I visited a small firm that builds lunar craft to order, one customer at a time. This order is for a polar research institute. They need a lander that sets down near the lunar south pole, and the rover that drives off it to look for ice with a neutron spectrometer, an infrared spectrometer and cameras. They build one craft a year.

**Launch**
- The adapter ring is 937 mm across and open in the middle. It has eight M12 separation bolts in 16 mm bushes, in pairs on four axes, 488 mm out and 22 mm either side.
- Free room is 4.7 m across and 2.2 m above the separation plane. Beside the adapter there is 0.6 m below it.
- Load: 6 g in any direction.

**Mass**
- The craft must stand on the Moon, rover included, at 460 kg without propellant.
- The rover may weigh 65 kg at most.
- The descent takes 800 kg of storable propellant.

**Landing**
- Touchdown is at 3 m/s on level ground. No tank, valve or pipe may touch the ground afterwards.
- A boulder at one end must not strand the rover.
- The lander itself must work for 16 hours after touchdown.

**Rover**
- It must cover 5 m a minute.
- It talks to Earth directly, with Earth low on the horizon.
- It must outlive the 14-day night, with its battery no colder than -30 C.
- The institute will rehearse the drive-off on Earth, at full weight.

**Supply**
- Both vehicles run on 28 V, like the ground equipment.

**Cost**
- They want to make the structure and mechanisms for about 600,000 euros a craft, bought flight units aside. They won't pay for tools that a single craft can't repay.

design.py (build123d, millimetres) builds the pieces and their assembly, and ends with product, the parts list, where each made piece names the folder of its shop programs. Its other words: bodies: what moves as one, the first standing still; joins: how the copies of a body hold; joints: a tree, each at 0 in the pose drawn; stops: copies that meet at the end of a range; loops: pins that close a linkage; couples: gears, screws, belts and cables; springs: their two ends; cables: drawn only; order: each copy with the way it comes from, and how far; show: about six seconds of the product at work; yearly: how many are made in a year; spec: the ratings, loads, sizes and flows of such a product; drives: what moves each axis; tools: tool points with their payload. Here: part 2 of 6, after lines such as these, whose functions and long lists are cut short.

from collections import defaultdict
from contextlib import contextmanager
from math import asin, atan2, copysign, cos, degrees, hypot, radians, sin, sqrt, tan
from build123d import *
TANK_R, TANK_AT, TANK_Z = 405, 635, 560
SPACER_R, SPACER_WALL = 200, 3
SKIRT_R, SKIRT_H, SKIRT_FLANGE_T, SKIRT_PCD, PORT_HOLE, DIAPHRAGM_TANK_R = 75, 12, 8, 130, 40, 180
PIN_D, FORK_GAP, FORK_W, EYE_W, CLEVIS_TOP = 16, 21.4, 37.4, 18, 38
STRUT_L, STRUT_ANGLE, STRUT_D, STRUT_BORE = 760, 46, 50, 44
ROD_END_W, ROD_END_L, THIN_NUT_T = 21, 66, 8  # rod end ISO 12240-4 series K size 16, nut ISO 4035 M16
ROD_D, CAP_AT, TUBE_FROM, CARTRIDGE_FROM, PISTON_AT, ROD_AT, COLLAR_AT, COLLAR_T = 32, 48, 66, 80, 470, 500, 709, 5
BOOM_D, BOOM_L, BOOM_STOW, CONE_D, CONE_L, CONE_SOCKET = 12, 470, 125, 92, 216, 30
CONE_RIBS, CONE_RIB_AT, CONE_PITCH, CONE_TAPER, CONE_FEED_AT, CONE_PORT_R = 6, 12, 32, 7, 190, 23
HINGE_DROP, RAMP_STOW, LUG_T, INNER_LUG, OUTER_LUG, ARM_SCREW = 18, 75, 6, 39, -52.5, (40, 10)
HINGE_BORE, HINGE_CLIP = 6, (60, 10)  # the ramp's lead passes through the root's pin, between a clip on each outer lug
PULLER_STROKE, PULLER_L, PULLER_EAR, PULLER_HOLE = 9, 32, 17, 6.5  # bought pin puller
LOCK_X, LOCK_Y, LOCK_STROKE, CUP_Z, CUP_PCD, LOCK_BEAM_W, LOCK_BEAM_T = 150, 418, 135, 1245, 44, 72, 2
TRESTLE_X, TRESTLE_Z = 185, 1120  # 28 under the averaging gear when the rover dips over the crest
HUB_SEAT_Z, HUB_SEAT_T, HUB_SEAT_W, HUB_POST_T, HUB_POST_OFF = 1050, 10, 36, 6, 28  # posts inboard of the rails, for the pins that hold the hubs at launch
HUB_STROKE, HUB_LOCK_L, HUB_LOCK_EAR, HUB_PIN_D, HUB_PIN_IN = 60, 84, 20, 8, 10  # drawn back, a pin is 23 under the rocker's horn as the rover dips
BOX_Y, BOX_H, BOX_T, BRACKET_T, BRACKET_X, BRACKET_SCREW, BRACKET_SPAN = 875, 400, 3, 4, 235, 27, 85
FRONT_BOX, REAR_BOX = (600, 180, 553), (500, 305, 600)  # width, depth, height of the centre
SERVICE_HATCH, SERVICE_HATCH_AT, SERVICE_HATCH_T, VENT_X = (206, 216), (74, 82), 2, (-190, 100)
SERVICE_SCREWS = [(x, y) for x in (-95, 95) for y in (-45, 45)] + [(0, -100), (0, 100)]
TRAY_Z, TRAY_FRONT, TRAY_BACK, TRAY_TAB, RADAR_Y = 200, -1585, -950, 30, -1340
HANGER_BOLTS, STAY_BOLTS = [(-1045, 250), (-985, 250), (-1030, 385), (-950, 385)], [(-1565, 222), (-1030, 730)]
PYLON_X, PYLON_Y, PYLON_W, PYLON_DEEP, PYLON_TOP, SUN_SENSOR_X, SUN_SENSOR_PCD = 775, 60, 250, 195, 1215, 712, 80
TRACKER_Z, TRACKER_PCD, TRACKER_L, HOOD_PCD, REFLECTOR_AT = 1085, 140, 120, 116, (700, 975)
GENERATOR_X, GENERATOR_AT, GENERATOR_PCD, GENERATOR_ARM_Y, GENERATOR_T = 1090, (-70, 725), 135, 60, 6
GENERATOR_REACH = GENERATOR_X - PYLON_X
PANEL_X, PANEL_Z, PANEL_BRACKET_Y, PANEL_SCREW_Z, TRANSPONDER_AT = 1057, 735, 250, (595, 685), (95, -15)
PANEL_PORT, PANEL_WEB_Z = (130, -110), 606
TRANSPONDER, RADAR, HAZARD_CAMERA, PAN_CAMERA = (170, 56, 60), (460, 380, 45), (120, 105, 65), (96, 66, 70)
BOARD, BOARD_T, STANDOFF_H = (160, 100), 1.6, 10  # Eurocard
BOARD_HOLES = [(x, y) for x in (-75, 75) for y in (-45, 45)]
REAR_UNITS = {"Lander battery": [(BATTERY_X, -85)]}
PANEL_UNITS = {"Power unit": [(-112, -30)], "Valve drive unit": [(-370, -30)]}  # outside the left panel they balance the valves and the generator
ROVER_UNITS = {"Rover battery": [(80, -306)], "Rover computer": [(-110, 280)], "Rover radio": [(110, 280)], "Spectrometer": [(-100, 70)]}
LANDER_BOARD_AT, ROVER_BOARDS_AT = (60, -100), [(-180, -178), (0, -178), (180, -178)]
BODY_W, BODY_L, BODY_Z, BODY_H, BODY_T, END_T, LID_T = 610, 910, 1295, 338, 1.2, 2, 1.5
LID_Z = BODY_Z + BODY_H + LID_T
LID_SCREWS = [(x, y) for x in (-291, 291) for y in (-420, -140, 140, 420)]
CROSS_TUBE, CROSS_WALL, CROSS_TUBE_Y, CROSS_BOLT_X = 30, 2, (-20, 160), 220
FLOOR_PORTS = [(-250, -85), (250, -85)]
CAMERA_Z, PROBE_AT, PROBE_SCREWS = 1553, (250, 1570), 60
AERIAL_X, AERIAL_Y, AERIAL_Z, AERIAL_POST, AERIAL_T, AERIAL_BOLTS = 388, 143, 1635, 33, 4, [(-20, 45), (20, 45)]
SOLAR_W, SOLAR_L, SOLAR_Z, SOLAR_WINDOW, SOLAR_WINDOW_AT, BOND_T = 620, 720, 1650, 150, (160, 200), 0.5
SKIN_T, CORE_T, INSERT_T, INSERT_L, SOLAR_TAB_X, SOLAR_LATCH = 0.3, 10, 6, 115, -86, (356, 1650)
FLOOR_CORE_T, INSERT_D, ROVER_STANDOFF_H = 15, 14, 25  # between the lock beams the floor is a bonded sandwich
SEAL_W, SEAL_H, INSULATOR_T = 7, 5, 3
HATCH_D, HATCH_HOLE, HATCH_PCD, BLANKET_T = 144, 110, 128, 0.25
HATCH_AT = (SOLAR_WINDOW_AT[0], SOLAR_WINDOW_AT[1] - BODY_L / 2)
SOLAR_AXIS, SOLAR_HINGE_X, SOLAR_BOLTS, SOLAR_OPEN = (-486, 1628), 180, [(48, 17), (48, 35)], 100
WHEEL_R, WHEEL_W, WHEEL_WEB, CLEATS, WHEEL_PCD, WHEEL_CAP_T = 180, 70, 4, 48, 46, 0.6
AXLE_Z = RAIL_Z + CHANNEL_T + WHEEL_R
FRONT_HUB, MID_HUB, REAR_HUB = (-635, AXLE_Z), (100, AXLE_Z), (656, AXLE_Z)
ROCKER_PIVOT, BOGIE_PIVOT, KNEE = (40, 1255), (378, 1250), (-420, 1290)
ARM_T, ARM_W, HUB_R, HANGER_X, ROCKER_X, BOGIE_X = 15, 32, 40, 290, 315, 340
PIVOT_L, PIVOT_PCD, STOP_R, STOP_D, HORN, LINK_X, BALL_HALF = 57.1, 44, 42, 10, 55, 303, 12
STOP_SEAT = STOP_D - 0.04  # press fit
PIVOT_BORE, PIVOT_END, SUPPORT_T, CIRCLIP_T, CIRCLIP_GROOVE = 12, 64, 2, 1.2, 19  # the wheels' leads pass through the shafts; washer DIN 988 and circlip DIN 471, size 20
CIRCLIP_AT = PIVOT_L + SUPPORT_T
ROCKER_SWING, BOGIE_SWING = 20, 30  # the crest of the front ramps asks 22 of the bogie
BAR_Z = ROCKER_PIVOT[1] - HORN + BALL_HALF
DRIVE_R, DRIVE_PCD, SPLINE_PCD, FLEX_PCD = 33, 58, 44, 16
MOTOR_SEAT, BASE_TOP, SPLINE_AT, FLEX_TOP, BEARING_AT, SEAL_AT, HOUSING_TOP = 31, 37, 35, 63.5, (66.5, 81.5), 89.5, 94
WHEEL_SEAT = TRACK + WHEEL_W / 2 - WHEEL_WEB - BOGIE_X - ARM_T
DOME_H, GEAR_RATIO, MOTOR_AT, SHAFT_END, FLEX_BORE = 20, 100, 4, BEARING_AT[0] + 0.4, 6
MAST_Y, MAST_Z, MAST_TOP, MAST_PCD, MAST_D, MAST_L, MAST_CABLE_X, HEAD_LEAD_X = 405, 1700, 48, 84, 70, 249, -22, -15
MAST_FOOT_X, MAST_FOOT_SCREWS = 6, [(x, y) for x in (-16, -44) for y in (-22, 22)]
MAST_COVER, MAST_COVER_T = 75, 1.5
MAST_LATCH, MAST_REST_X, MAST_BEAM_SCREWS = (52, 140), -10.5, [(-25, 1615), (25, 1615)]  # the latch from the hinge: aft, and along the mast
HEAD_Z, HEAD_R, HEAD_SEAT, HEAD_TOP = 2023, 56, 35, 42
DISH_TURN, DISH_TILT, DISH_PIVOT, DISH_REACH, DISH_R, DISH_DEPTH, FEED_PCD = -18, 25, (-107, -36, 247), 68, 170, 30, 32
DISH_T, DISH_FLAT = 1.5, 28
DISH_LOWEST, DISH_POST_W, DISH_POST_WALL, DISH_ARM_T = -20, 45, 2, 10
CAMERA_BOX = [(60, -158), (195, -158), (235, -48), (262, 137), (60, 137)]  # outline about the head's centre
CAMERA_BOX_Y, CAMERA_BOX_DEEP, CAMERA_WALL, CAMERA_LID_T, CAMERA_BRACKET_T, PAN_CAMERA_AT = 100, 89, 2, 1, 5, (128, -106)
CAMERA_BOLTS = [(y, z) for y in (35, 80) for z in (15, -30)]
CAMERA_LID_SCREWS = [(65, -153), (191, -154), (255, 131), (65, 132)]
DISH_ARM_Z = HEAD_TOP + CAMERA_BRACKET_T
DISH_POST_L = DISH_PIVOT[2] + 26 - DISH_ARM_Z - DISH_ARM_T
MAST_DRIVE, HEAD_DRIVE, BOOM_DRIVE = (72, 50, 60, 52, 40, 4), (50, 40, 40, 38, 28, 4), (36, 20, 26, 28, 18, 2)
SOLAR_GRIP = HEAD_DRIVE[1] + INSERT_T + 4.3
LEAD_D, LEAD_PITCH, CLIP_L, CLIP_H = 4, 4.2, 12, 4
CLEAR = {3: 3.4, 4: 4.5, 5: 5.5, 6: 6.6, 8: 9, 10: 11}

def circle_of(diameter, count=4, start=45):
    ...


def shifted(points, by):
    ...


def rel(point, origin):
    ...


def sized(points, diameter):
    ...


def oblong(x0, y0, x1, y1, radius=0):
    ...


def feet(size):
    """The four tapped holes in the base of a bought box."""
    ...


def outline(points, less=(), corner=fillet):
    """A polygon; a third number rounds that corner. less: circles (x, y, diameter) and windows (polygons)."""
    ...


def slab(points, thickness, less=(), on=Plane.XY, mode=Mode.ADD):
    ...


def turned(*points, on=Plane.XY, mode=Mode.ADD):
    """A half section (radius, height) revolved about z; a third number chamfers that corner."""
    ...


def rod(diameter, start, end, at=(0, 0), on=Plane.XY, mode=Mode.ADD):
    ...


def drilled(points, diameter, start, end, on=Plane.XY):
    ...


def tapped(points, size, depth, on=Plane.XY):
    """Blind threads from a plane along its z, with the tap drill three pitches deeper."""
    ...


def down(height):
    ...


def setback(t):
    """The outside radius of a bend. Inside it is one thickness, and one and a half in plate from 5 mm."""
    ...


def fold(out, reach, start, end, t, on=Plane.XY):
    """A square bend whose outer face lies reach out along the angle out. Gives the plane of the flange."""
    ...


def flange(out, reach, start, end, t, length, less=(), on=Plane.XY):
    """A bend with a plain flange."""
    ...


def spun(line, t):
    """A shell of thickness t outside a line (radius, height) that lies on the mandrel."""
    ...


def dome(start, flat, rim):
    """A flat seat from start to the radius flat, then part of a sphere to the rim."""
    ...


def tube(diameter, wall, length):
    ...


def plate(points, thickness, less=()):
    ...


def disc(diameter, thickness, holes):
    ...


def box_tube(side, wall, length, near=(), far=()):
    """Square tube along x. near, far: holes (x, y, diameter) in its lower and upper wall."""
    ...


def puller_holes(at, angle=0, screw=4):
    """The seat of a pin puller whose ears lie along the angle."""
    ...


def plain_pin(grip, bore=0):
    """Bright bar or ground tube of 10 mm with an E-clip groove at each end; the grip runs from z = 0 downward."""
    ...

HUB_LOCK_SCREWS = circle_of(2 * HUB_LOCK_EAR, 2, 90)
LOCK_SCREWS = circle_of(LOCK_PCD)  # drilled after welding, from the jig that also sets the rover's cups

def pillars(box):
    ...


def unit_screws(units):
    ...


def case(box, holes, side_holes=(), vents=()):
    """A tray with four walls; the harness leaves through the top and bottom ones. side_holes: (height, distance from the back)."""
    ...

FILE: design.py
def make_rear_case():
    return case(REAR_BOX, unit_screws(REAR_UNITS))


def service_outline(inset=0):
    (width, height), (x, y) = SERVICE_HATCH, SERVICE_HATCH_AT
    return oblong(x - width / 2 + inset, y - height / 2 + inset, x + width / 2 - inset, y + height / 2 - inset, 50 - inset)


def make_front_cover():
    width, bays, pitch = FRONT_BOX[0], 7, 74
    with BuildPart() as part:
        slab(oblong(-width / 2, -BOX_H / 2, width / 2, BOX_H / 2, 5), 8, sized(pillars(FRONT_BOX), CLEAR[5]) + [service_outline(16), *sized(shifted(SERVICE_SCREWS, SERVICE_HATCH_AT), 4)])
        for k in range(bays):
            x = (k - (bays - 1) / 2) * pitch
            top = SERVICE_HATCH_AT[1] - SERVICE_HATCH[1] / 2 - 4 if abs(x - SERVICE_HATCH_AT[0]) < SERVICE_HATCH[0] / 2 else BOX_H / 2 - 10
            slab(oblong(x - pitch / 2 + 3, 10 - BOX_H / 2, x + pitch / 2 - 3, top, 11), 5, on=Plane.XY.offset(3), mode=Mode.SUBTRACT)
    return part.part


def make_service_hatch():  # over the flight computer's plugs
    return plate(service_outline(), SERVICE_HATCH_T, sized(shifted(SERVICE_SCREWS, SERVICE_HATCH_AT), CLEAR[4]))


def make_rear_cover():
    return plate(oblong(-REAR_BOX[0] / 2, -BOX_H / 2, REAR_BOX[0] / 2, BOX_H / 2, 5), 3, sized(pillars(REAR_BOX), CLEAR[5]))


def pillar(box):
    with BuildPart() as part:
        rod(14, 0, box[1] - BOX_T)
        tapped([(0, 0)], 5, 12)
        tapped([(0, 0)], 5, 12, down(box[1] - BOX_T))
    return part.part


def make_front_pillar():
    return pillar(FRONT_BOX)


def make_rear_pillar():
    return pillar(REAR_BOX)


def make_radar_tray():
    t, half, tip = 2, FRONT_BOX[0] / 2, TRAY_FRONT - TRAY_TAB
    first, *others = oblong(2 * t - half, TRAY_FRONT, half - 2 * t, TRAY_BACK)
    tab = [(-TRAY_TAB / 2, TRAY_FRONT, 4), (-TRAY_TAB / 2, tip, 12), (TRAY_TAB / 2, tip, 12), (TRAY_TAB / 2, TRAY_FRONT, 4)]
    with BuildPart() as part:
        slab([first, *tab, *others], t,
             sized(shifted(feet(RADAR), (0, RADAR_Y)), CLEAR[4]) + [oblong(x, y, x + 260, y + 45, 8) for x in (-272, 12) for y in (-1085, -1018)])
        for out, way in ((0, -1), (180, 1)):
            wall = fold(out, half, *sorted((way * TRAY_FRONT, way * TRAY_BACK)), t)
            slab([(way * TRAY_FRONT, 2 * t), (way * TRAY_BACK, 2 * t), (way * TRAY_BACK, 70, 5), (way * -1070, 70), (way * TRAY_FRONT, 34, 5)], t,
                 [(way * y, z - TRAY_Z, CLEAR[5]) for y, z in HANGER_BOLTS[:2] + STAY_BOLTS[:1]], wall)
    return part.part


def make_tray_rib():
    return plate(oblong(-10, TRAY_FRONT - TRAY_TAB / 2, 10, TRAY_BACK - 5, 4), 4)


def make_tray_hanger():
    return plate([(-1062, 232, 8), (-968, 232, 8), (-928, 402, 8), (-1046, 402, 8)], 4, sized(HANGER_BOLTS, CLEAR[5]) + [(-1003, 315, 50)])


STAY_RUN = rel(*STAY_BOLTS[::-1])


def make_tray_stay():
    length = hypot(*STAY_RUN)
    return plate([(-10, -9, 8), (length + 16, -16, 14), (length + 16, 16, 14), (-10, 9, 8)], 4, [(0, 0, CLEAR[5]), (length, 0, CLEAR[5])])


def make_pylon():
    t, half, low, top, axis = 3, PYLON_W / 2, 156, PYLON_TOP - TANK_Z, PYLON_X - TANK_AT
    tracker = (0, TRACKER_Z - TANK_Z)
    with BuildPart() as part:
        slab(oblong(2 * t - half, low, half - 2 * t, top), t, [(*tracker, 40), *sized(shifted(circle_of(TRACKER_PCD), tracker), CLEAR[5]), (70, 290, 24)])
        for out, way in ((0, -1), (180, 1)):
            wall = fold(out, half, *sorted((way * low, way * top)), t)
            slab(oblong(way * low, 2 * t, way * top, PYLON_DEEP), t,
                 [(0, axis, 2 * SPACER_R), (way * (REFLECTOR_AT[1] - TANK_Z), PYLON_X - REFLECTOR_AT[0], CLEAR[6])], wall)
    return part.part


def make_pylon_lid():
    seat = (PYLON_X - SUN_SENSOR_X, 0)
    return plate(oblong(0, -PYLON_W / 2, PYLON_DEEP, PYLON_W / 2, 6), 3, [(*seat, 20), *sized(shifted(circle_of(SUN_SENSOR_PCD), seat), CLEAR[4])])


def make_tracker_hood():
    with BuildPart() as part:
        turned((50, 0), (70, 0, 0.5), (70, 80), (88, 104), (88, 130, 1), (84, 130), (84, 106), (66, 82), (66, 6), (50, 6))
        drilled(circle_of(HOOD_PCD), CLEAR[4], 0, 6)
    return part.part


GENERATOR_SHELF_Z = GENERATOR_AT[1] + 62


def make_generator_arm():  # its lower half is saddled on the spacer
    x, z = TANK_AT - PYLON_X, TANK_Z - GENERATOR_SHELF_Z
    return plate([(0, z), (80, z), (GENERATOR_REACH, -110), (GENERATOR_REACH, 28), (215, 28, 20), (105, 140, 20), (0, 140)], GENERATOR_T,
                 [(x, z, 2 * SPACER_R), (50, 70, 50), [(30, -22, 10), (88, -192, 10), (GENERATOR_REACH - 25, -95, 10), (GENERATOR_REACH - 25, -22, 10)]])


def make_generator_stay():  # under the generator, from the spacer to the plate
    reach, top = GENERATOR_X - TANK_AT, GENERATOR_AT[1] - TANK_Z - 57
    return plate([(150, 0), (215, 0), (reach, top - 30), (reach, top), (150, top)], GENERATOR_T, [(0, 0, 2 * SPACER_R), (240, 58, 56), (315, 70, 40)])


def make_generator_shelf():
    corner = PYLON_Y - PYLON_W / 2 + 6 - GENERATOR_ARM_Y
    return plate([(0, corner), (GENERATOR_REACH, -80), (GENERATOR_REACH, -GENERATOR_T - 0.05), (0, -GENERATOR_T - 0.05)], GENERATOR_T)


def make_generator_plate():
    return plate([(-160, 670, 20), (-160, 785, 20), (-120, 822, 20), (160, 822, 20), (245, 720, 20), (245, 600, 20), (150, 510, 20), (60, 510, 20), (-15, 610, 20)], GENERATOR_T,
                 [(*GENERATOR_AT, 101), *sized(shifted(circle_of(GENERATOR_PCD), GENERATOR_AT), 5), oblong(120, 560, 150, 640, 12), (170, 750, 30)])


PANEL_SCREWS = [(side * PANEL_BRACKET_Y - BRACKET_SCREW, z - PANEL_Z) for side in (-1, 1) for z in PANEL_SCREW_Z]


def make_side_panel():
    t, half, high = 3, 455, 175
    with BuildPart() as part:
        slab(oblong(-half, 2 * t - high, half, high - 2 * t), t,
             sized(PANEL_SCREWS, CLEAR[6]) + sized(shifted(feet(TRANSPONDER), TRANSPONDER_AT), CLEAR[4]) + unit_screws(PANEL_UNITS) + [(*PANEL_PORT, 30)]
             + [oblong(x, y, x + 36, y + 14, 6) for x in range(-300, 301, 80) for y in (65, 115)])
        for out in (90, 270):
            flange(out, high, -half, half, t, 28)
    return part.part


# ---------------------------------------------------------------- rover body

LOCKS = [(x, y) for x in (-LOCK_X, LOCK_X) for y in (-LOCK_Y, LOCK_Y)]
UMBILICAL = (0, LOCK_Y)
CROSS_BOLTS, BAR_BOLT = [(x, y) for x in (-CROSS_BOLT_X, CROSS_BOLT_X) for y in CROSS_TUBE_Y], (0, CROSS_TUBE_Y[1])


def cup_holes(seat):
    return sized(shifted(circle_of(CUP_PCD), seat), CLEAR[4])


def floor_holes(standoff, insert=None):
    """Holes in one layer of the floor; in the core those of the screws take an insert."""
    fixings = unit_screws(ROVER_UNITS) + sized(CROSS_BOLTS + [BAR_BOLT], CLEAR[6])
    return [(x, y, insert or size) for x, y, size in fixings] + sized(FLOOR_PORTS, 26) + [hole for seat in ROVER_BOARDS_AT for hole in sized(shifted(BOARD_HOLES, seat), standoff)]


def floor_layer(thickness, holes):
    half, end = BODY_W / 2 - 2 * BODY_T, LOCK_Y - LOCK_BEAM_W / 2 - 0.05
    return plate(oblong(-half, -end, half, end), thickness, holes)


def make_floor_core():  # foaming adhesive joins its edges to the walls and the lock beams
    return floor_layer(FLOOR_CORE_T, floor_holes(7, INSERT_D + 0.2))


def make_floor_skin():
    return floor_layer(SKIN_T, floor_holes(7))


def make_rover_tub():  # its floor is the sandwich's outer skin
    t, half, end = BODY_T, BODY_W / 2, BODY_L / 2
    holes = floor_holes(4.2) + [(*UMBILICAL, 12)]
    for seat in [*LOCKS, UMBILICAL]:
        holes += cup_holes(seat)
    with BuildPart() as part:
        slab(oblong(2 * t - half, -end, half - 2 * t, end), t, holes)
        for out, way in ((0, -1), (180, 1)):
            wall = fold(out, half, -end, end, t)
            bolts = [(way * (AERIAL_Y + y), AERIAL_Z - z - BODY_Z) for y, z in AERIAL_BOLTS]
            slab(oblong(-end, 2 * t, end, BODY_H - 2 * t), t, sized(bolts, CLEAR[4]) + [(way * AERIAL_Y, AERIAL_Z - 25 - BODY_Z, 8)], wall)
            flange(90, BODY_H, -end, end, t, 25, [(y, half - x, 5.4) for x, y in LID_SCREWS if x > 0], wall)
    return part.part


def end_wall(holes):
    return plate(oblong(-BODY_W / 2, 0, BODY_W / 2, BODY_H, 2 * BODY_T), END_T, shifted_holes(holes, -BODY_Z))


def shifted_holes(holes, rise):
    return [(x, z + rise, size) for x, z, size in holes]


SOLAR_HINGES = [side * SOLAR_HINGE_X - HEAD_DRIVE[1] / 2 for side in (1, -1)]
SOLAR_WALL_BOLTS = [[(x - 3 + v, SOLAR_AXIS[1] - u) for u, v in SOLAR_BOLTS] for x in SOLAR_HINGES]
SOLAR_PORT = (SOLAR_HINGE_X - 45, SOLAR_AXIS[1] - 25)
PROBE_HOLES = circle_of(PROBE_SCREWS)
INSULATED_BOLTS = shifted(feet(HAZARD_CAMERA), (0, CAMERA_Z)) + SOLAR_WALL_BOLTS[0] + SOLAR_WALL_BOLTS[1]


def make_front_wall():
    return end_wall(sized(INSULATED_BOLTS, CLEAR[4]) + [(0, CAMERA_Z, 20), (*SOLAR_PORT, 10)])


def make_rear_wall():
    return end_wall(sized(shifted(PROBE_HOLES, PROBE_AT) + MAST_BEAM_SCREWS, CLEAR[4]) + [(*PROBE_AT, 20)])


MAST_HOLES = sized(MAST_FOOT_SCREWS, CLEAR[5]) + [(-30, 0, 16)]


def make_rover_lid():
    end, hatch = BODY_L / 2 + END_T, [(*HATCH_AT, HATCH_HOLE), *sized(shifted(circle_of(HATCH_PCD), HATCH_AT), 5.4)]
    return plate(oblong(-BODY_W / 2, -end, BODY_W / 2, end, 3), LID_T, sized(LID_SCREWS, CLEAR[4]) + shifted_holes(MAST_HOLES, MAST_Y) + hatch)


def make_heater_hatch():  # under the panel's window, so that the isotope heaters can go in last
    return disc(HATCH_D, LID_T, sized(circle_of(HATCH_PCD), CLEAR[4]))


def window(at, size, extra=2):
    return oblong(at[0] - size[0] / 2 - extra, at[1] - size[1] / 2 - extra, at[0] + size[0] / 2 + extra, at[1] + size[1] / 2 + extra, 3)


def blanket(points, less=()):
    return plate(points, BLANKET_T, less)


def notched(left, low, right, high, notch):
    """An oblong with a notch (from, to, floor) in its upper edge."""
    return [(left, low), (right, low), (right, high), (notch[1], high), (notch[1], notch[2], 3), (notch[0], notch[2], 3), (notch[0], high), (left, high)]


def make_side_blanket():
    return blanket(notched(-BODY_L / 2, 2 * BODY_T, BODY_L / 2, BODY_H - 2 * BODY_T, (AERIAL_Y - 35, AERIAL_Y + 35, AERIAL_Z - BODY_Z - 61)))


def make_front_blanket():
    holes = sized(INSULATED_BOLTS, 12) + [(0, CAMERA_Z, 10), (*SOLAR_PORT, 16)]
    return blanket(oblong(-BODY_W / 2, 0, BODY_W / 2, BODY_H, 2 * BODY_T), shifted_holes(holes, -BODY_Z))


def make_rear_blanket():  # slit for the mast's rest
    edge, (left, right) = notched(-BODY_W / 2, 0, BODY_W / 2, BODY_H, (-35, 35, BODY_H - 40)), (MAST_REST_X - 2, MAST_REST_X + LUG_T + 2)
    slit = [(right, BODY_H - 40), (right, 8, 3), (left, 8, 3), (left, BODY_H - 40)]
    return blanket(edge[:5] + slit + edge[5:], [window((PROBE_AT[0], PROBE_AT[1] - BODY_Z), (90, 80))])


def make_lid_blanket():
    return blanket(notched(-BODY_W / 2 + 3, SOLAR_L - BODY_L / 2, BODY_W / 2 - 3, BODY_L / 2, (-MAST_COVER - 2, MAST_COVER + 2, MAST_Y - MAST_COVER - 2)),
                   [(x, y, 11) for x, y in LID_SCREWS if y > MAST_Y])


def belly_blanket(start, end):  # the cross tubes part it in three
    holes = sized([*LOCKS, UMBILICAL], 59) + sized(FLOOR_PORTS, 32) + [(x, y, 10) for x, y, _ in unit_screws(ROVER_UNITS)]
    half = HANGER_X - 2
    return blanket(oblong(-half, start, half, end, 3), [hole for hole in holes if start < hole[1] < end])


def make_front_belly_blanket():
    return belly_blanket(-BODY_L / 2, CROSS_TUBE_Y[0] - CROSS_TUBE / 2 - 2)


def make_middle_belly_blanket():
    return belly_blanket(CROSS_TUBE_Y[0] + CROSS_TUBE / 2 + 2, CROSS_TUBE_Y[1] - CROSS_TUBE / 2 - 2)


def make_rear_belly_blanket():
    return belly_blanket(CROSS_TUBE_Y[1] + CROSS_TUBE / 2 + 2, BODY_L / 2)


def make_panel_blanket():  # shut, the panel lays it over the radiator: against the night's cold, and in cruise against the panel's own heat
    return blanket(oblong(-SOLAR_W / 2, 0, SOLAR_W / 2, SOLAR_L), [solar_window(0)])


def make_hatch_blanket():
    return disc(HATCH_D, BLANKET_T, sized(circle_of(HATCH_PCD), 10))


def make_panel_seal():  # closes the gap under the shut panel to radiation; it only touches, so that the drive can shut it
    half = BODY_W / 2
    return plate(oblong(-half, 0, half, SOLAR_L, 3), SEAL_H, [oblong(SEAL_W - half, SEAL_W, half - SEAL_W, SOLAR_L - SEAL_W, 3)])


def make_window_seal():  # covers the lid round the hatch, where the panel's window leaves it open
    return plate(solar_window(SEAL_W), SEAL_H, [(*SOLAR_WINDOW_AT, HATCH_D + 1)])


def make_radiator_mirror():  # sheds the heat by day; at night the shut panel's blanket covers it
    return plate(oblong(-275, 10, 275, SOLAR_L - 10, 5), 0.2, [solar_window(SEAL_W + 1)])


def make_mast_beam():  # modelled top down; the rear wall is screwed to it
    t, half = 2, BODY_L / 2 - MAST_Y - 0.05
    with BuildPart() as part:
        slab(oblong(-270, 2 * t - half, 270, half - 2 * t), t, MAST_HOLES + [(s * x, 0, 50) for s in (-1, 1) for x in (105, 170, 235)])
        flange(90, half, -270, 270, t, 30)
        flange(270, half, -270, 270, t, 30, [(x, BODY_Z + BODY_H - z, 5.4) for x, z in MAST_BEAM_SCREWS])
    return part.part


STOWED_LATCH = (MAST_Y + MAST_LATCH[1], MAST_Z - MAST_LATCH[0])


def make_mast_rest():  # the stowed mast lies on it; its strut stands at the floor
    wall, lid, end = BODY_L / 2 + END_T, BODY_Z + BODY_H - 1, STOWED_LATCH[0] + 27
    top = MAST_Z - sqrt((MAST_D / 2) ** 2 - (MAST_REST_X + LUG_T) ** 2) - 0.02
    return plate([(wall, BODY_Z + 10), (wall + 14, BODY_Z + 10), (end, lid, 8), (end, top, 4), (end - 57, top, 4), (end - 77, lid), (wall, lid), (wall, lid - 32),
                  (wall + 18, lid - 18), (end - 20, lid - 18, 6), (wall + 11, BODY_Z + 45), (wall, BODY_Z + 45)], LUG_T, puller_holes(STOWED_LATCH))


def make_lock_beam():
    t, half, edge = LOCK_BEAM_T, BODY_W / 2 - 5, LOCK_BEAM_W / 2
    with BuildPart() as part:
        slab(oblong(-half, 2 * t - edge, half, edge - 2 * t), t, [(0, 0, 12)] + [hole for x in (-LOCK_X, 0, LOCK_X) for hole in cup_holes((x, 0))])
        for out in (90, 270):
            slab([(-half, 2 * t), (half, 2 * t), (half, 16, 3), (LOCK_X + 30, 45), (-LOCK_X - 30, 45), (-half, 16, 3)], t, on=fold(out, edge, -half, half, t))
    return part.part


def make_lock_cup():  # sits on the lock's post, whose balls spread behind the step
    top = BODY_Z - CUP_Z
    with BuildPart() as part:
        turned((6.1, 0, 0.8), (12, 0, 0.5), (12, 20), (14, top - 6), (28, top - 6), (28, top, 0.5), (9, top, 1), (9, 7), (6.1, 7))
        drilled(circle_of(CUP_PCD), 4, top - 6, top)
    return part.part


def make_aerial_bracket():
    t, reach = AERIAL_T, AERIAL_X - BODY_W / 2
    with BuildPart() as part:
        slab([(2 * t, -32), (reach + 45, -18, 14), (reach + 45, 18, 14), (2 * t, 32)], t, [(reach, 0, CLEAR[4]), (reach - CONE_PORT_R, 0, 10)])
        flange(180, 0, -32, 32, t, 58, sized(AERIAL_BOLTS, CLEAR[4]) + [(0, 25, 8)])
    return part.part


def make_aerial_post():
    with BuildPart() as part:
        turned((0, 0), (9, 0, 0.5), (9, AERIAL_POST), (BOOM_D / 2, AERIAL_POST), (BOOM_D / 2, AERIAL_POST + CONE_SOCKET - 2, 0.8), (0, AERIAL_POST + CONE_SOCKET - 2))
        tapped([(0, 0)], 4, 11)
    return part.part


def solar_window(extra):
    half = SOLAR_WINDOW / 2 + extra
    return oblong(SOLAR_WINDOW_AT[0] - half, SOLAR_WINDOW_AT[1] - half, SOLAR_WINDOW_AT[0] + half, SOLAR_WINDOW_AT[1] + half, 5)


def make_solar_substrate():  # both skins of the sandwich
    return plate(oblong(-SOLAR_W / 2, 0, SOLAR_W / 2, SOLAR_L), SKIN_T, [solar_window(0)])


def make_solar_core():  # slotted for the two arms and the tab, with room for foaming adhesive
    with BuildPart() as part:
        slab(oblong(-SOLAR_W / 2, 0, SOLAR_W / 2, SOLAR_L), CORE_T, [solar_window(0)])
        for x, y in [(x + HEAD_DRIVE[1], 0) for x in SOLAR_HINGES] + [(SOLAR_TAB_X, SOLAR_L - INSERT_L)]:
            slab(oblong(x - 0.5, y - 0.5, x + INSERT_T + 0.5, y + INSERT_L + 0.5), CORE_T, mode=Mode.SUBTRACT)
    return part.part


def drive_holes(circle, at=(0, 0), start=45):
    return [(*at, 10.2), *sized(shifted(circle_of(circle, 4, start), at), CLEAR[4])]


def make_solar_bracket():
    t, wall = 3, -SOLAR_AXIS[0] - BODY_L / 2 - END_T - INSULATOR_T
    with BuildPart() as part:
        slab([(-25, -25, 20), (5, -62), (wall - 2 * t, -62), (wall - 2 * t, 25, 8), (-25, 25, 20)], t, drive_holes(HEAD_DRIVE[2]))
        flange(0, wall, 32, 62, t, 45, sized(SOLAR_BOLTS, CLEAR[4]))
    return part.part


def make_solar_arm():  # its tongue is bonded between the skins
    top, end = SOLAR_Z - SKIN_T - SOLAR_AXIS[1], INSERT_L - BODY_L / 2 - SOLAR_AXIS[0]
    return plate([(-21, -21, 20), (21, -21, 20), (21, top - CORE_T, 5), (end, top - CORE_T), (end, top), (-21, top, 20)], INSERT_T, drive_holes(HEAD_DRIVE[4]))


def make_solar_tab():  # reaches from the panel's far edge to the pin in the mast's cover
    (y, z), top, start = SOLAR_LATCH, SOLAR_Z - SKIN_T, SOLAR_L - INSERT_L - BODY_L / 2
    return plate([(start, top - CORE_T), (y + 10, top - CORE_T, 9), (y + 10, z + 10, 9), (y - 10, z + 10, 9), (y - 25, top), (start, top)], INSERT_T, [(y, z, PULLER_HOLE)])


def make_hinge_barrel():
    length = HEAD_DRIVE[1] - 2
    with BuildPart() as part:
        turned((6, 0, 0.5), (HEAD_DRIVE[0] / 2, 0, 1), (HEAD_DRIVE[0] / 2, length, 1), (6, length, 0.5))
        tapped(circle_of(HEAD_DRIVE[2]), 4, 9)
    return part.part


def make_solar_pin():
    return plain_pin(SOLAR_GRIP)

# ---------------------------------------------------------------- suspension

def arm(bosses, links, holes, slot, swing):
    """A suspension arm: round bosses, perforated links between them, and an arc slot for the stop pin at the angle slot. A launch pin enters each hub from below."""
    with BuildPart() as part:
        with BuildSketch() as sketch:
            for x, y, radius in bosses:
                with Locations((x, y)):
                    Circle(radius)
            for a, b in links:
                with Locations((Vector(a) + Vector(b)) / 2):
                    SlotCenterToCenter(hypot(*rel(b, a)), ARM_W, rotation=degrees(atan2(*rel(b, a)[::-1])))
            offset(amount=10)
            offset(amount=-10)
            SlotArc(Edge.make_circle(STOP_R, start_angle=slot - swing + 0.25, end_angle=slot + swing - 0.25), STOP_D + 0.4, mode=Mode.SUBTRACT)
            for a, b in links:
                count = int((hypot(*rel(b, a)) - 110) // 36)
                way = Vector(rel(b, a)).normalized()
                with Locations([(Vector(a) + Vector(b)) / 2 + way * 36 * (k - (count - 1) / 2) for k in range(count)]):
                    if count > 0:
                        Circle(8, mode=Mode.SUBTRACT)
        extrude(amount=ARM_T)
        for x, y, size in holes:
            drilled([(x, y)], size, 0, ARM_T)
        for x, y, radius in bosses:
            if radius == HUB_R:
                drilled([(x, ARM_T / 2)], HUB_PIN_D + 0.5, -y, HUB_R - y, Plane.XZ)
    return part.part


def hub_holes(at):
    return [(*at, 40), *sized(shifted(circle_of(DRIVE_PCD), at), CLEAR[4])]


def shaft_seat(at):
    return [(*at, 20), *sized(shifted(circle_of(PIVOT_PCD), at), CLEAR[5])]


HOUSING_SEAT = [(0, 0, 32.3), *sized(circle_of(PIVOT_PCD), 5)]


def make_rocker():
    hub, knee, rear = (rel(p, ROCKER_PIVOT) for p in (FRONT_HUB, KNEE, BOGIE_PIVOT))
    stop = (rear[0], rear[1] - STOP_R)
    return arm([(*hub, HUB_R), (0, 0, 33), (STOP_R - 4, 0, 30), (*rear, 33)], [(hub, knee), (knee, (0, 0)), ((30, 0), rear), ((0, 0), (0, -HORN)), (rear, stop)],
               hub_holes(hub) + shaft_seat((0, 0)) + shaft_seat(rear) + [(0, -HORN, 6), (*stop, STOP_SEAT)], 0, ROCKER_SWING)


def make_bogie():
    hubs = [rel(p, BOGIE_PIVOT) for p in (MID_HUB, REAR_HUB)]
    return arm([(*hubs[0], HUB_R), (*hubs[1], HUB_R), (0, 0, 33), (0, 10 - STOP_R, 38)], [((0, 0), hub) for hub in hubs],
               hub_holes(hubs[0]) + hub_holes(hubs[1]) + HOUSING_SEAT, 270, BOGIE_SWING)


def make_rocker_hanger():
    top = BODY_Z - ROCKER_PIVOT[1]
    front, back = CROSS_TUBE_Y[0] - ROCKER_PIVOT[0] - 20, CROSS_TUBE_Y[1] - ROCKER_PIVOT[0] + 20
    return plate([(front, top), (front, 5, 5), (-22, -33, 20), (22, -33, 20), (62, -14, 20), (back, 5, 5), (back, top)], ARM_T, HOUSING_SEAT + [(STOP_R, 0, STOP_SEAT), (78, 14, 30)])


def make_cross_tube():
    bolts_at = [(x, 0) for x in (-CROSS_BOLT_X, 0, CROSS_BOLT_X)]
    return box_tube(CROSS_TUBE, CROSS_WALL, 2 * HANGER_X, sized(bolts_at, 12.2), sized(bolts_at, CLEAR[6]))


def make_crush_sleeve():  # carries a bolt's clamp through the cross tube
    return tube(12, 2.5, CROSS_TUBE - CROSS_WALL)


def make_pivot_shaft():  # hollow for the wheels' leads
    bore, groove, near, far = PIVOT_BORE / 2, CIRCLIP_GROOVE / 2, CIRCLIP_AT - 0.1, CIRCLIP_AT + CIRCLIP_T
    with BuildPart() as part:
        turned((bore, -3, 1), (9.95, -3, 0.5), (9.95, 0), (28, 0, 0.5), (28, 8, 0.5), (9.98, 8), (9.98, near), (groove, near), (groove, far), (9.98, far),
               (9.98, PIVOT_END, 0.8), (bore, PIVOT_END, 0.5))
        drilled(circle_of(PIVOT_PCD), 5, 0, 8)
    return part.part


def make_pivot_housing():
    with BuildPart() as part:
        turned((11.5, 10, 0.5), (16, 10, 0.5), (16, 25), (28, 25, 0.5), (28, 31, 0.5), (16, 31), (16, 55, 0.5), (11.5, 55, 0.5))
        drilled(circle_of(PIVOT_PCD), CLEAR[5], 25, 31)
    return part.part


def make_pivot_washer():
    return disc(28, 3, [(0, 0, CLEAR[6])])


def make_averaging_bar():
    side = [(LINK_X + 9, -8, 6), (LINK_X + 9, 8, 6), (0, 18, 100)]
    return plate(side + [(-x, -y, r) for x, y, r in side], 10, [(0, 0, 14), (LINK_X, 0, 6), (-LINK_X, 0, 6)])


POST_L = BODY_Z - CROSS_TUBE - BAR_Z + 0.4


def make_bar_post():
    with BuildPart() as part:
        turned((3.3, 0), (5.98, 0, 0.5), (5.98, 10.4), (12, 10.4, 0.5), (12, POST_L, 0.5), (3.3, POST_L))
    return part.part


# ---------------------------------------------------------------- wheels and their drives

def make_drive_base():  # the motor's lead and plug pass through its floor; the potting is left out
    with BuildPart() as part:
        turned((10, -3, 0.5), (19.85, -3, 0.5), (19.85, 0), (DRIVE_R, 0, 0.5), (DRIVE_R, BASE_TOP, 0.5), (25, BASE_TOP, 0.5), (25, MOTOR_SEAT), (18, MOTOR_SEAT), (18, 3), (10, 3, 0.5))
        drilled(circle_of(DRIVE_PCD), CLEAR[4], 0, BASE_TOP)
        tapped(circle_of(SPLINE_PCD, 4, 0), 3, 8, down(MOTOR_SEAT))
    return part.part


def make_drive_housing():
    inner, outer, seat = BEARING_AT[0] + 7, BEARING_AT[1], 18.49
    with BuildPart() as part:
        turned((25, BASE_TOP, 0.5), (DRIVE_R, BASE_TOP, 0.5), (DRIVE_R, BASE_TOP + 21), (23, BASE_TOP + 29), (23, HOUSING_TOP, 0.5),
               (seat, HOUSING_TOP, 0.5), (seat, outer), (16.5, outer), (16.5, inner), (seat, inner),  # N7 seats of two 6805 bearings
               (seat, BEARING_AT[0]), (20, BEARING_AT[0] - 2), (20, BASE_TOP + 9), (25, BASE_TOP + 9))
        tapped(circle_of(DRIVE_PCD), 4, 15, Plane.XY.offset(BASE_TOP))
    return part.part


CAP_SEAT = WHEEL_SEAT + WHEEL_WEB + DOME_H


def make_wheel_shaft():  # its nose centres the flexspline; it ends inside the bearing, so that the washer clamps the rings
    start, shoulder, pilot, nose = SHAFT_END, BEARING_AT[1] + 7, WHEEL_SEAT + WHEEL_WEB, FLEX_BORE / 2 - 0.005
    with BuildPart() as part:
        turned((0, FLEX_TOP - 2.4), (nose, FLEX_TOP - 2.4, 0.3), (nose, start), (12.505, start, 0.5), (12.505, shoulder), (14, shoulder, 0.3), (14, HOUSING_TOP + 1), (29, HOUSING_TOP + 1, 0.5), (29, WHEEL_SEAT, 0.5),
               (14.97, WHEEL_SEAT), (14.97, pilot, 0.5), (6, pilot), (6, CAP_SEAT, 0.5), (0, CAP_SEAT))
        tapped(circle_of(FLEX_PCD), 4, 12, Plane.XY.offset(start))
        tapped([(0, 0)], 4, 10, down(CAP_SEAT))
        drilled(circle_of(WHEEL_PCD), 4, HOUSING_TOP + 1, WHEEL_SEAT)
    return part.part


def make_bearing_spacer():  # between the inner rings; lapped against the housing's rib to set the preload
    with BuildPart() as part:
        turned((12.6, BEARING_AT[0] + 7), (14.4, BEARING_AT[0] + 7), (14.4, BEARING_AT[1]), (12.6, BEARING_AT[1], 0.3))
    return part.part


def make_preload_washer():
    return disc(28, BEARING_AT[0] - FLEX_TOP, [(0, 0, FLEX_BORE + 0.2), *sized(circle_of(FLEX_PCD), CLEAR[4])])


def make_hub_spacer():
    length = BOGIE_X - ROCKER_X
    with BuildPart() as part:
        turned((16, -3), (19.85, -3, 0.5), (19.85, 0), (DRIVE_R, 0, 0.5), (DRIVE_R, length, 0.5), (20, length, 0.5), (20, length - 4), (16, length - 4))
        drilled(circle_of(DRIVE_PCD), CLEAR[4], 0, length)
    return part.part


def make_wheel():
    """z = 0 is the outer face."""
    with BuildPart() as part:
        with BuildSketch():
            Circle(WHEEL_R)
            with PolarLocations(WHEEL_R + 7.5, CLEATS, 180 / CLEATS):
                Circle(12.5, mode=Mode.SUBTRACT)
        extrude(amount=WHEEL_W)
        rod(2 * WHEEL_R - 14, WHEEL_WEB, WHEEL_W, mode=Mode.SUBTRACT)
        drilled(circle_of(216, 6, 0), 96, 0, WHEEL_WEB)
        drilled(circle_of(296, 6, 30), 38, 0, WHEEL_WEB)
        drilled([(0, 0)], 30, 0, WHEEL_WEB)
        drilled(circle_of(WHEEL_PCD), CLEAR[4], 0, WHEEL_WEB)
    return part.part


def make_wheel_cap():
    with BuildLine() as line:
        dome((CLEAR[4] / 2, 0), 20, (WHEEL_R - 7, DOME_H))
    with BuildPart() as part:
        spun(line.line, WHEEL_CAP_T)
    return part.part


# ---------------------------------------------------------------- mast and dish

def make_mast_foot():
    floor = LID_Z - MAST_Z
    with BuildPart() as part:
        slab([(-36, floor), (36, floor), (36, 36, 35), (-36, 36, 35)], 8, drive_holes(MAST_DRIVE[2]))
        slab(oblong(-36, floor, 36, floor + 10), 60)
        for x, y, size in MAST_HOLES:
            drilled([(y, MAST_FOOT_X - x)], 5 if size < 10 else size, -floor - 10, -floor, Plane.XZ)
    return part.part


MAST_YOKE_X = MAST_FOOT_X + MAST_DRIVE[1] + 4


def make_mast_yoke():
    t = 4
    with BuildPart() as part:
        slab([(-28, -30, 24), (28, -30, 24), (55, 25), (55, MAST_TOP - 2 * t), (-55, MAST_TOP - 2 * t), (-55, 25)], t, drive_holes(MAST_DRIVE[4]))
        flange(90, MAST_TOP, -55, 55, t, 2 * MAST_YOKE_X, sized(shifted(circle_of(MAST_PCD), (0, MAST_YOKE_X)), CLEAR[4]) + [(0, MAST_YOKE_X - MAST_CABLE_X, 16)])
    return part.part


def make_mast_cover():
    t, half, high = MAST_COVER_T, MAST_COVER, MAST_Z + MAST_TOP - 3 - LID_Z
    latch = (LID_Z - SOLAR_LATCH[1], SOLAR_LATCH[0] - MAST_Y + half)
    with BuildPart() as part:
        slab(oblong(2 * t - half, 0, half - 2 * t, high), t)
        flange(0, half, -high, 0, t, 125, puller_holes(latch, 90, CLEAR[4]))
        flange(180, half, 0, high, t, 125)
    return part.part


def make_mast_collar():
    with BuildPart() as part:
        turned((31, 0), (52, 0, 0.5), (52, 18), (39, 30), (39, 42, 1), (MAST_D / 2 + 0.1, 42, 0.5), (MAST_D / 2 + 0.1, 17), (31, 17))
        tapped(circle_of(MAST_PCD), 4, 10)
    return part.part


def make_mast_tube():
    return tube(MAST_D, 2, MAST_L)


def make_mast_lug():
    (y, z), root = MAST_LATCH, MAST_D / 2 - 0.03
    return plate([(root, z - 28), (y + 10, z - 10, 9), (y + 10, z + 10, 9), (root, z + 28)], LUG_T, [(y, z, PULLER_HOLE)])


def make_mast_cap():
    return disc(MAST_D - 2, 4, drive_holes(HEAD_DRIVE[2]) + [(HEAD_LEAD_X, 0, 7)])


def make_mast_head():
    with BuildPart() as part:
        Sphere(HEAD_R)
        turned((43, -33), (HEAD_R + 1, -33), (HEAD_R + 1, HEAD_TOP), (5.1, HEAD_TOP), (5.1, HEAD_SEAT), (27, HEAD_SEAT), (43, HEAD_SEAT - 16), mode=Mode.INTERSECT)
        drilled(circle_of(HEAD_DRIVE[4]), CLEAR[4], HEAD_SEAT, HEAD_TOP)
    return part.part


def make_camera_bracket():
    """Modelled top down: y is the head's -y."""
    t, reach = CAMERA_BRACKET_T, CAMERA_BOX[0][0]
    with BuildPart() as part:
        slab([(-26, -26, 20), (reach - 20, -92), (reach - setback(t), -92), (reach - setback(t), -15), (26, 26, 20), (-26, 26, 20)], t, drive_holes(HEAD_DRIVE[4]))
        flange(0, reach, 15, 92, t, 90, [(y, HEAD_TOP + t - z, CLEAR[4]) for y, z in CAMERA_BOLTS])
    return part.part


def make_camera_housing():
    """z = 0 is the back, on which the camera is screwed; the front is open."""
    with BuildPart() as part:
        slab([(*p, 6) for p in CAMERA_BOX], CAMERA_BOX_DEEP)
        with BuildSketch(Plane.XY.offset(CAMERA_WALL)) as hollow:
            add(outline(CAMERA_BOX))
            offset(amount=-CAMERA_WALL)
            for corner, radius in zip(CAMERA_BOX, (20, 32, 20, 20, 20)):  # these leave bosses for the lid's screws
                fillet(hollow.vertices().sort_by_distance(corner)[0], radius)
        extrude(amount=CAMERA_BOX_DEEP, mode=Mode.SUBTRACT)
        tapped([(x, -y) for x, y in CAMERA_LID_SCREWS], 4, 9, down(CAMERA_BOX_DEEP))
        drilled(shifted(feet(PAN_CAMERA), PAN_CAMERA_AT), CLEAR[4], 0, CAMERA_WALL)
        side = Plane.YZ.offset(CAMERA_BOX[0][0])
        drilled([(z, CAMERA_BOX_Y - y) for y, z in CAMERA_BOLTS], CLEAR[4], 0, CAMERA_WALL, side)
        drilled([(85, 45)], 12, 0, CAMERA_WALL, side)  # for the lead
    return part.part


def make_camera_lid():
    x, y = PAN_CAMERA_AT
    return plate([(*p, 6) for p in CAMERA_BOX], CAMERA_LID_T, sized(CAMERA_LID_SCREWS, CLEAR[4]) + [oblong(x - 46, y - 26, x + 46, y + 26, 6)])


def make_dish_arm():  # from the head to the foot of the post; it keeps clear of the lowered dish
    (x, y, _), half = DISH_PIVOT, DISH_POST_W / 2 + 3
    return plate([(x - half, y - 3, 4), (x + half, y - 3, 4), (x + half, -2, 4), (-52, -2, 10), (-24, -26, 15), (26, -26, 20), (26, 50, 30), (x - half, 50, 30)], DISH_ARM_T, drive_holes(HEAD_DRIVE[4], start=45 - DISH_TURN))


def make_dish_post():  # the actuator is screwed to one wall, through holes in the other
    at = (DISH_PIVOT[2] - DISH_ARM_Z - DISH_ARM_T - DISH_POST_L / 2, 0)
    return box_tube(DISH_POST_W, DISH_POST_WALL, DISH_POST_L, [(*at, 14), *sized(shifted(circle_of(HEAD_DRIVE[2]), at), 8)], drive_holes(HEAD_DRIVE[2], at))


DISH_SEAT = 31


def make_dish_bracket():
    t = 3
    with BuildPart() as part:
        slab([(-22, -24, 20), (DISH_REACH - 2 * t, -24), (DISH_REACH - 2 * t, 24), (-22, 24, 20)], t, drive_holes(HEAD_DRIVE[4]))
        flange(0, DISH_REACH, -24, 24, t, DISH_SEAT + 24, drive_holes(FEED_PCD, (0, DISH_SEAT)))
    return part.part


def make_dish():
    with BuildLine() as line:
        dome((5, DISH_T), DISH_FLAT, (DISH_R, DISH_T + DISH_DEPTH))
    with BuildPart() as part:
        spun(line.line, DISH_T)
        drilled(circle_of(FEED_PCD), CLEAR[4], -1, 2)
    return part.part


def make_driver_board():
    return plate(oblong(-BOARD[0] / 2, -BOARD[1] / 2, BOARD[0] / 2, BOARD[1] / 2), BOARD_T, sized(BOARD_HOLES, 3.2))


# ---------------------------------------------------------------- standard parts

def hexagon(flats, start, end, on=Plane.XY, mode=Mode.ADD):
    slab(circle_of(flats / cos(radians(30)), 6, 0), end - start, on=on.offset(start), mode=mode)


def make_cap_screw(size, length):
    with BuildPart() as part:
        rod({3: 5.5, 4: 7, 5: 8.5, 6: 10, 8: 13, 10: 16}[size], 0, size)
        rod(size, -length, 0)
        hexagon(0.8 * size, size / 2, size, mode=Mode.SUBTRACT)
    return part.part


def make_button_screw(size, length):
    with BuildPart() as part:
        turned((0, -length), (size / 2, -length), (size / 2, 0), (0.95 * size, 0), (0.95 * size, 0.55 * size, 0.42 * size), (0, 0.55 * size))
        hexagon(0.6 * size, 0.2 * size, size, mode=Mode.SUBTRACT)
    return part.part


def make_lock_nut(size):
    with BuildPart() as part:
        hexagon({4: 7, 5: 8, 6: 10}[size], 0, size + 1)
        drilled([(0, 0)], size, 0, size + 1)
    return part.part


def make_thin_nut():
    with BuildPart() as part:
        hexagon(24, 0, THIN_NUT_T)
        drilled([(0, 0)], 16, 0, THIN_NUT_T)
    return part.part


def make_clinch_nut(size):
    body, high, shank = {4: (7.9, 2, 5.4), 6: (11, 4, 8.7)}[size]
    with BuildPart() as part:
        turned((size / 2, -0.9), (shank / 2, -0.9), (shank / 2, 0), (body / 2, 0), (body / 2, high), (size / 2, high))
    return part.part


def make_standoff(height):
    return tube(4.2, 0.6, height)


def make_floor_insert(size):  # carries a screw's clamp through the core
    with BuildPart() as part:
        r, bore = INSERT_D / 2, CLEAR[size] / 2
        turned((bore, 0), (r, 0), (r, 2), (bore + 1.5, 2), (bore + 1.5, FLOOR_CORE_T - 2), (r, FLOOR_CORE_T - 2), (r, FLOOR_CORE_T), (bore, FLOOR_CORE_T))
    return part.part


def make_insulating_washer():
    return tube(9, 2.35, INSULATOR_T)


def make_e_clip(groove):
    outside, thickness = {8: (16, 1), 12: (23, 1.3)}[groove]
    with BuildPart() as part:
        add(disc(outside, thickness, [(0, 0, groove)]))
        slab(oblong(0, -0.42 * groove, outside, 0.42 * groove), thickness, mode=Mode.SUBTRACT)
    return part.part


def make_circlip():  # as it sits in its groove
    with BuildPart() as part:
        rod(23, 0, CIRCLIP_T, (-0.6, 0))
        slab(oblong(8, -5, 13.5, 5, 2), CIRCLIP_T)
        drilled([(0, 0)], CIRCLIP_GROOVE, 0, CIRCLIP_T)
        drilled([(11.3, -2.8), (11.3, 2.8)], 2, 0, CIRCLIP_T)
        slab(oblong(0, -0.8, 15, 0.8), CIRCLIP_T, mode=Mode.SUBTRACT)
    return part.part


def make_support_washer():
    return disc(28, SUPPORT_T, [(0, 0, 20.05)])


def make_stop_pin():
    with BuildPart() as part:
        turned((0, 0), (STOP_D / 2, 0, 1), (STOP_D / 2, 40, 1), (0, 40))
    return part.part


def bush(bore, outside, length, collar=0, thick=0):
    """z = 0 is the face of the housing; the sleeve points to -z."""
    with BuildPart() as part:
        rod(outside, -length, 0)
        if collar:
            rod(collar, 0, thick)
        drilled([(0, 0)], bore + 0.04, -length, thick)
    return part.part


def make_leg_bush():
    return bush(PIN_D, PIN_D + 2, 15)


def make_flanged_leg_bush():
    return bush(PIN_D, PIN_D + 2, 8, 24, 1.5)


def make_hinge_bush():
    return bush(10, 12, LUG_T, 18, 0.9)


def make_pivot_bush():
    return bush(20, 23, 14, 30, 1.9)


def make_bar_bush():
    return bush(12, 14, 10)


def make_cable_bush():
    return bush(7, 10.3, 12, 13, 1)


def make_pivot_cable_bush():
    return bush(10, PIVOT_BORE + 0.3, 12, 15, 1)


def make_hinge_cable_bush():
    return bush(4.5, HINGE_BORE + 0.3, 8, 8, 1)


def make_cable_clip(leads):  # a base with its tie drawn tight on leads that lie side by side along x
    spread, r, tie = (leads - 1) * LEAD_PITCH / 2, LEAD_D / 2, 0.8
    with BuildPart() as part:
        slab(oblong(-CLIP_L / 2, -CLIP_L / 2 - spread, CLIP_L / 2, CLIP_L / 2 + spread, 2), 1.5)
        slab(oblong(-spread - r - tie, 0, spread + r + tie, CLIP_H + r + tie, r), 4, [oblong(-spread - r, CLIP_H - r, spread + r, CLIP_H + r, r - 0.5)], Plane.YZ.offset(-2))
    return part.part


def make_grommet(hole, wall):
    """z = 0 is one face of the wall, which lies below."""
    r = hole / 2
    with BuildPart() as part:
        turned((r - 1.5, 1.5), (r + 1, 1.5, 0.6), (r + 1, 0), (r, 0), (r, -wall), (r + 0.6, -wall), (r + 0.6, -wall - 1.5, 0.9), (r - 1.5, -wall - 1.5))
    return part.part


def make_bearing_inner_ring():
    return tube(28.8, 1.9, 7)


def make_bearing_outer_ring():
    return tube(37, 3.85, 7)


def make_lip_seal():
    with BuildPart() as part:
        turned((17.3, 0), (18.6, 0), (18.6, 4), (15, 4), (13.85, 1.5), (13.85, 0.6), (15.6, 2.8), (17.3, 2.8))
    return part.part


def make_rod_end():
    with BuildPart() as part:
        rod(42, -7.5, 7.5, on=Plane.XZ)
        rod(22, -ROD_END_W / 2, ROD_END_W / 2, on=Plane.XZ)
        rod(16, 15, ROD_END_L)
        drilled([(0, 0)], PIN_D + 0.02, -ROD_END_W / 2, ROD_END_W / 2, Plane.XZ)
    return part.part


LINK_L = CROSS_TUBE_Y[1] - ROCKER_PIVOT[0]


def make_tie_rod():
    with BuildPart() as part:
        rod(21, -3.5, 3.5, on=Plane.YZ)
        rod(21, -3.5, 3.5, (0, LINK_L))
        rod(6.5, 9 - LINK_L, -9, on=Plane.XZ)
        with Locations((0, 0), (0, LINK_L)):
            Sphere(7.55, mode=Mode.SUBTRACT)
    return part.part


def make_tie_rod_ball():
    with BuildPart() as part:
        Sphere(7.5)
        rod(9.5, -BALL_HALF, BALL_HALF)
        drilled([(0, 0)], 6.1, -BALL_HALF, BALL_HALF)
    return part.part


# ---------------------------------------------------------------- bought units

def make_crush_cartridge():
    return disc(STRUT_BORE - 1, PISTON_AT - CARTRIDGE_FROM, [])


def actuator_case(drive):
    diameter, length, rear, output, _, count = drive
    with BuildPart() as part:
        turned((5, 0), (diameter / 2, 0, 0.8), (diameter / 2, length - 2, 0.8), (output / 2 + 0.05, length - 2), (output / 2 + 0.05, length - 10.05), (5, length - 10.05))
        drilled(circle_of(rear, count, 180 / count), 4, 0, 9)
    return part.part


def actuator_output(drive):
    _, length, _, output, circle, count = drive
    with BuildPart() as part:
        turned((5, length - 10), (output / 2, length - 10), (output / 2, length, 0.5), (5, length))
        drilled(circle_of(circle, count, 180 / count), 4, length - 9, length)
    return part.part


def make_mast_actuator():
    return actuator_case(MAST_DRIVE)


def make_mast_actuator_output():
    return actuator_output(MAST_DRIVE)


def make_small_actuator():
    return actuator_case(HEAD_DRIVE)


def make_small_actuator_output():
    return actuator_output(HEAD_DRIVE)


def make_boom_actuator():
    return actuator_case(BOOM_DRIVE)


def make_boom_actuator_output():
    return actuator_output(BOOM_DRIVE)


def hinge_actuator(steps):
    """Either part of a ramp's spring actuator, with its torque arm."""
    with BuildPart() as part:
        turned(*steps)
        slab([(11, -6), (ARM_SCREW[0] + 7, 1, 5), (ARM_SCREW[0] + 7, 15, 5), (8, 11)], 10, [(*ARM_SCREW, 5)], Plane.XY.offset(INNER_LUG - 10))
    return part.part


def make_hinge_actuator():
    return hinge_actuator([(8.05, 10.1 - INNER_LUG), (16, 10.1 - INNER_LUG), (16, INNER_LUG), (8.05, INNER_LUG)])


def make_hinge_actuator_output():
    return hinge_actuator([(5.05, 1 - INNER_LUG), (8, 1 - INNER_LUG), (8, INNER_LUG - 10), (16, INNER_LUG - 10), (16, INNER_LUG), (5.05, INNER_LUG)])


def make_gearmotor():
    with BuildPart() as part:
        turned((0, MOTOR_AT), (16, MOTOR_AT), (16, MOTOR_SEAT), (24.98, MOTOR_SEAT), (24.98, SPLINE_AT), (3.03, SPLINE_AT), (3.03, 20), (7.03, 20), (7.03, 12), (0, 12))
        drilled(circle_of(SPLINE_PCD, 4, 0), CLEAR[3], MOTOR_SEAT, SPLINE_AT)
    return part.part


def shaft_flat():
    slab(oblong(2.5, -4, 4, 4), 12, on=Plane.XY.offset(SPLINE_AT + 1), mode=Mode.SUBTRACT)


def make_gearmotor_shaft():
    with BuildPart() as part:
        turned((0, 12.05), (7, 12.05), (7, 19.95), (3, 19.95), (3, SPLINE_AT + 12, 0.4), (0, SPLINE_AT + 12))
        shaft_flat()
    return part.part


def make_wave_generator():
    with BuildPart() as part:
        turned((0, SPLINE_AT + 1), (17.3, SPLINE_AT + 1), (17.3, SPLINE_AT + 7), (7, SPLINE_AT + 7), (7, SPLINE_AT + 12), (0, SPLINE_AT + 12))
        add(make_gearmotor_shaft(), mode=Mode.SUBTRACT)
    return part.part


def make_circular_spline():
    return disc(49.96, 6, [(0, 0, 35.8), *sized(circle_of(SPLINE_PCD, 4, 0), CLEAR[3])])


def make_flexspline():
    with BuildPart() as part:
        turned((17.35, SPLINE_AT + 0.5), (17.85, SPLINE_AT + 0.5), (17.85, FLEX_TOP - 1.9, 0.3), (11.8, FLEX_TOP - 1.9), (11.8, FLEX_TOP), (FLEX_BORE / 2, FLEX_TOP), (FLEX_BORE / 2, FLEX_TOP - 2.4), (17.35, FLEX_TOP - 2.4))
        drilled(circle_of(FLEX_PCD), CLEAR[4], FLEX_TOP - 3, FLEX_TOP)
    return part.part


LOCK_POST, LOCK_L = CUP_Z - TRESTLE_Z + BRACKET_T, LOCK_STROKE + 36
PULLER_SCREWS, SKIRT_SCREWS = circle_of(2 * PULLER_EAR, 2, 0), circle_of(SKIRT_PCD, 3, 90)


def make_release_lock():
    """z = 0 bears under the bridge."""
    with BuildPart() as part:
        turned((0, -LOCK_L), (23, -LOCK_L, 1), (23, -12), (27, -12), (27, 0), (13, 0), (13, 8), (10.05, 8), (10.05, -24), (13.05, -24), (13.05, -30 - LOCK_STROKE), (0, -30 - LOCK_STROKE))
        drilled(LOCK_SCREWS, 4, -9, 0)
    return part.part


def make_release_pin():
    with BuildPart() as part:
        turned((0, -30), (13, -30), (13, -24), (10, -24), (10, LOCK_POST), (6, LOCK_POST), (6, LOCK_POST + 13, 1.5), (0, LOCK_POST + 13))
    return part.part


CONTACTS = [(0, 0), *circle_of(10, 6)]


def make_umbilical_plug():  # its shroud enters the socket, round seven contacts
    with BuildPart() as part:
        turned((0, -30), (13, -30), (13, -24), (10, -24), (10, LOCK_POST + 13, 0.5), (8.5, LOCK_POST + 13), (8.5, LOCK_POST + 3), (0, LOCK_POST + 3))
        for contact in CONTACTS:
            rod(1.6, LOCK_POST + 3, LOCK_POST + 10, contact)
    return part.part


def make_umbilical_socket():  # hangs as low as the lock cups; its insert floats 1 mm
    top = BODY_Z - CUP_Z
    with BuildPart() as part:
        turned((0, 4), (8.3, 4, 0.5), (8.3, 13.5), (10.1, 13.5), (10.1, 0, 1), (13, 0), (13, top - 6), (28, top - 6), (28, top, 0.5), (5.8, top), (5.8, top + 10, 1), (0, top + 10))
        drilled(CONTACTS, 1.65, 4, 12)
        drilled(circle_of(CUP_PCD), 4, top - 6, top)
    return part.part


def make_hub_lock():
    """z = 0 bears under its seat."""
    with BuildPart() as part:
        turned((0, -HUB_LOCK_L), (14, -HUB_LOCK_L, 1), (14, 0), (6.05, 0), (6.05, -10), (10.05, -10), (10.05, -16 - HUB_STROKE), (0, -16 - HUB_STROKE))
        slab(oblong(-8, -HUB_LOCK_EAR - 5, 8, HUB_LOCK_EAR + 5, 7), 4, [(0, 0, 14), *sized(HUB_LOCK_SCREWS, CLEAR[4])], Plane.XY.offset(-4))
    return part.part


def make_hub_pin():
    hub = AXLE_Z - HUB_R - HUB_SEAT_Z
    with BuildPart() as part:
        turned((0, -16), (10, -16), (10, -10), (6, -10), (6, hub - 4), (HUB_PIN_D / 2, hub - 2), (HUB_PIN_D / 2, hub + HUB_PIN_IN, 1), (0, hub + HUB_PIN_IN))
    return part.part


def make_pin_puller():
    """z = 0 bears on its seat."""
    with BuildPart() as part:
        turned((0, -PULLER_L), (12, -PULLER_L, 1), (12, 0), (3.05, 0), (3.05, PULLER_STROKE - 17.95), (8.05, PULLER_STROKE - 17.95), (8.05, -24.05), (0, -24.05))
        slab(oblong(-PULLER_EAR - 5, -8, PULLER_EAR + 5, 8, 7), 4, [(0, 0, 12), *sized(PULLER_SCREWS, CLEAR[4])], Plane.XY.offset(-4))
    return part.part


def make_puller_pin():
    with BuildPart() as part:
        turned((0, -24), (8, -24), (8, -18), (3, -18), (3, LUG_T, 0.8), (0, LUG_T))
    return part.part
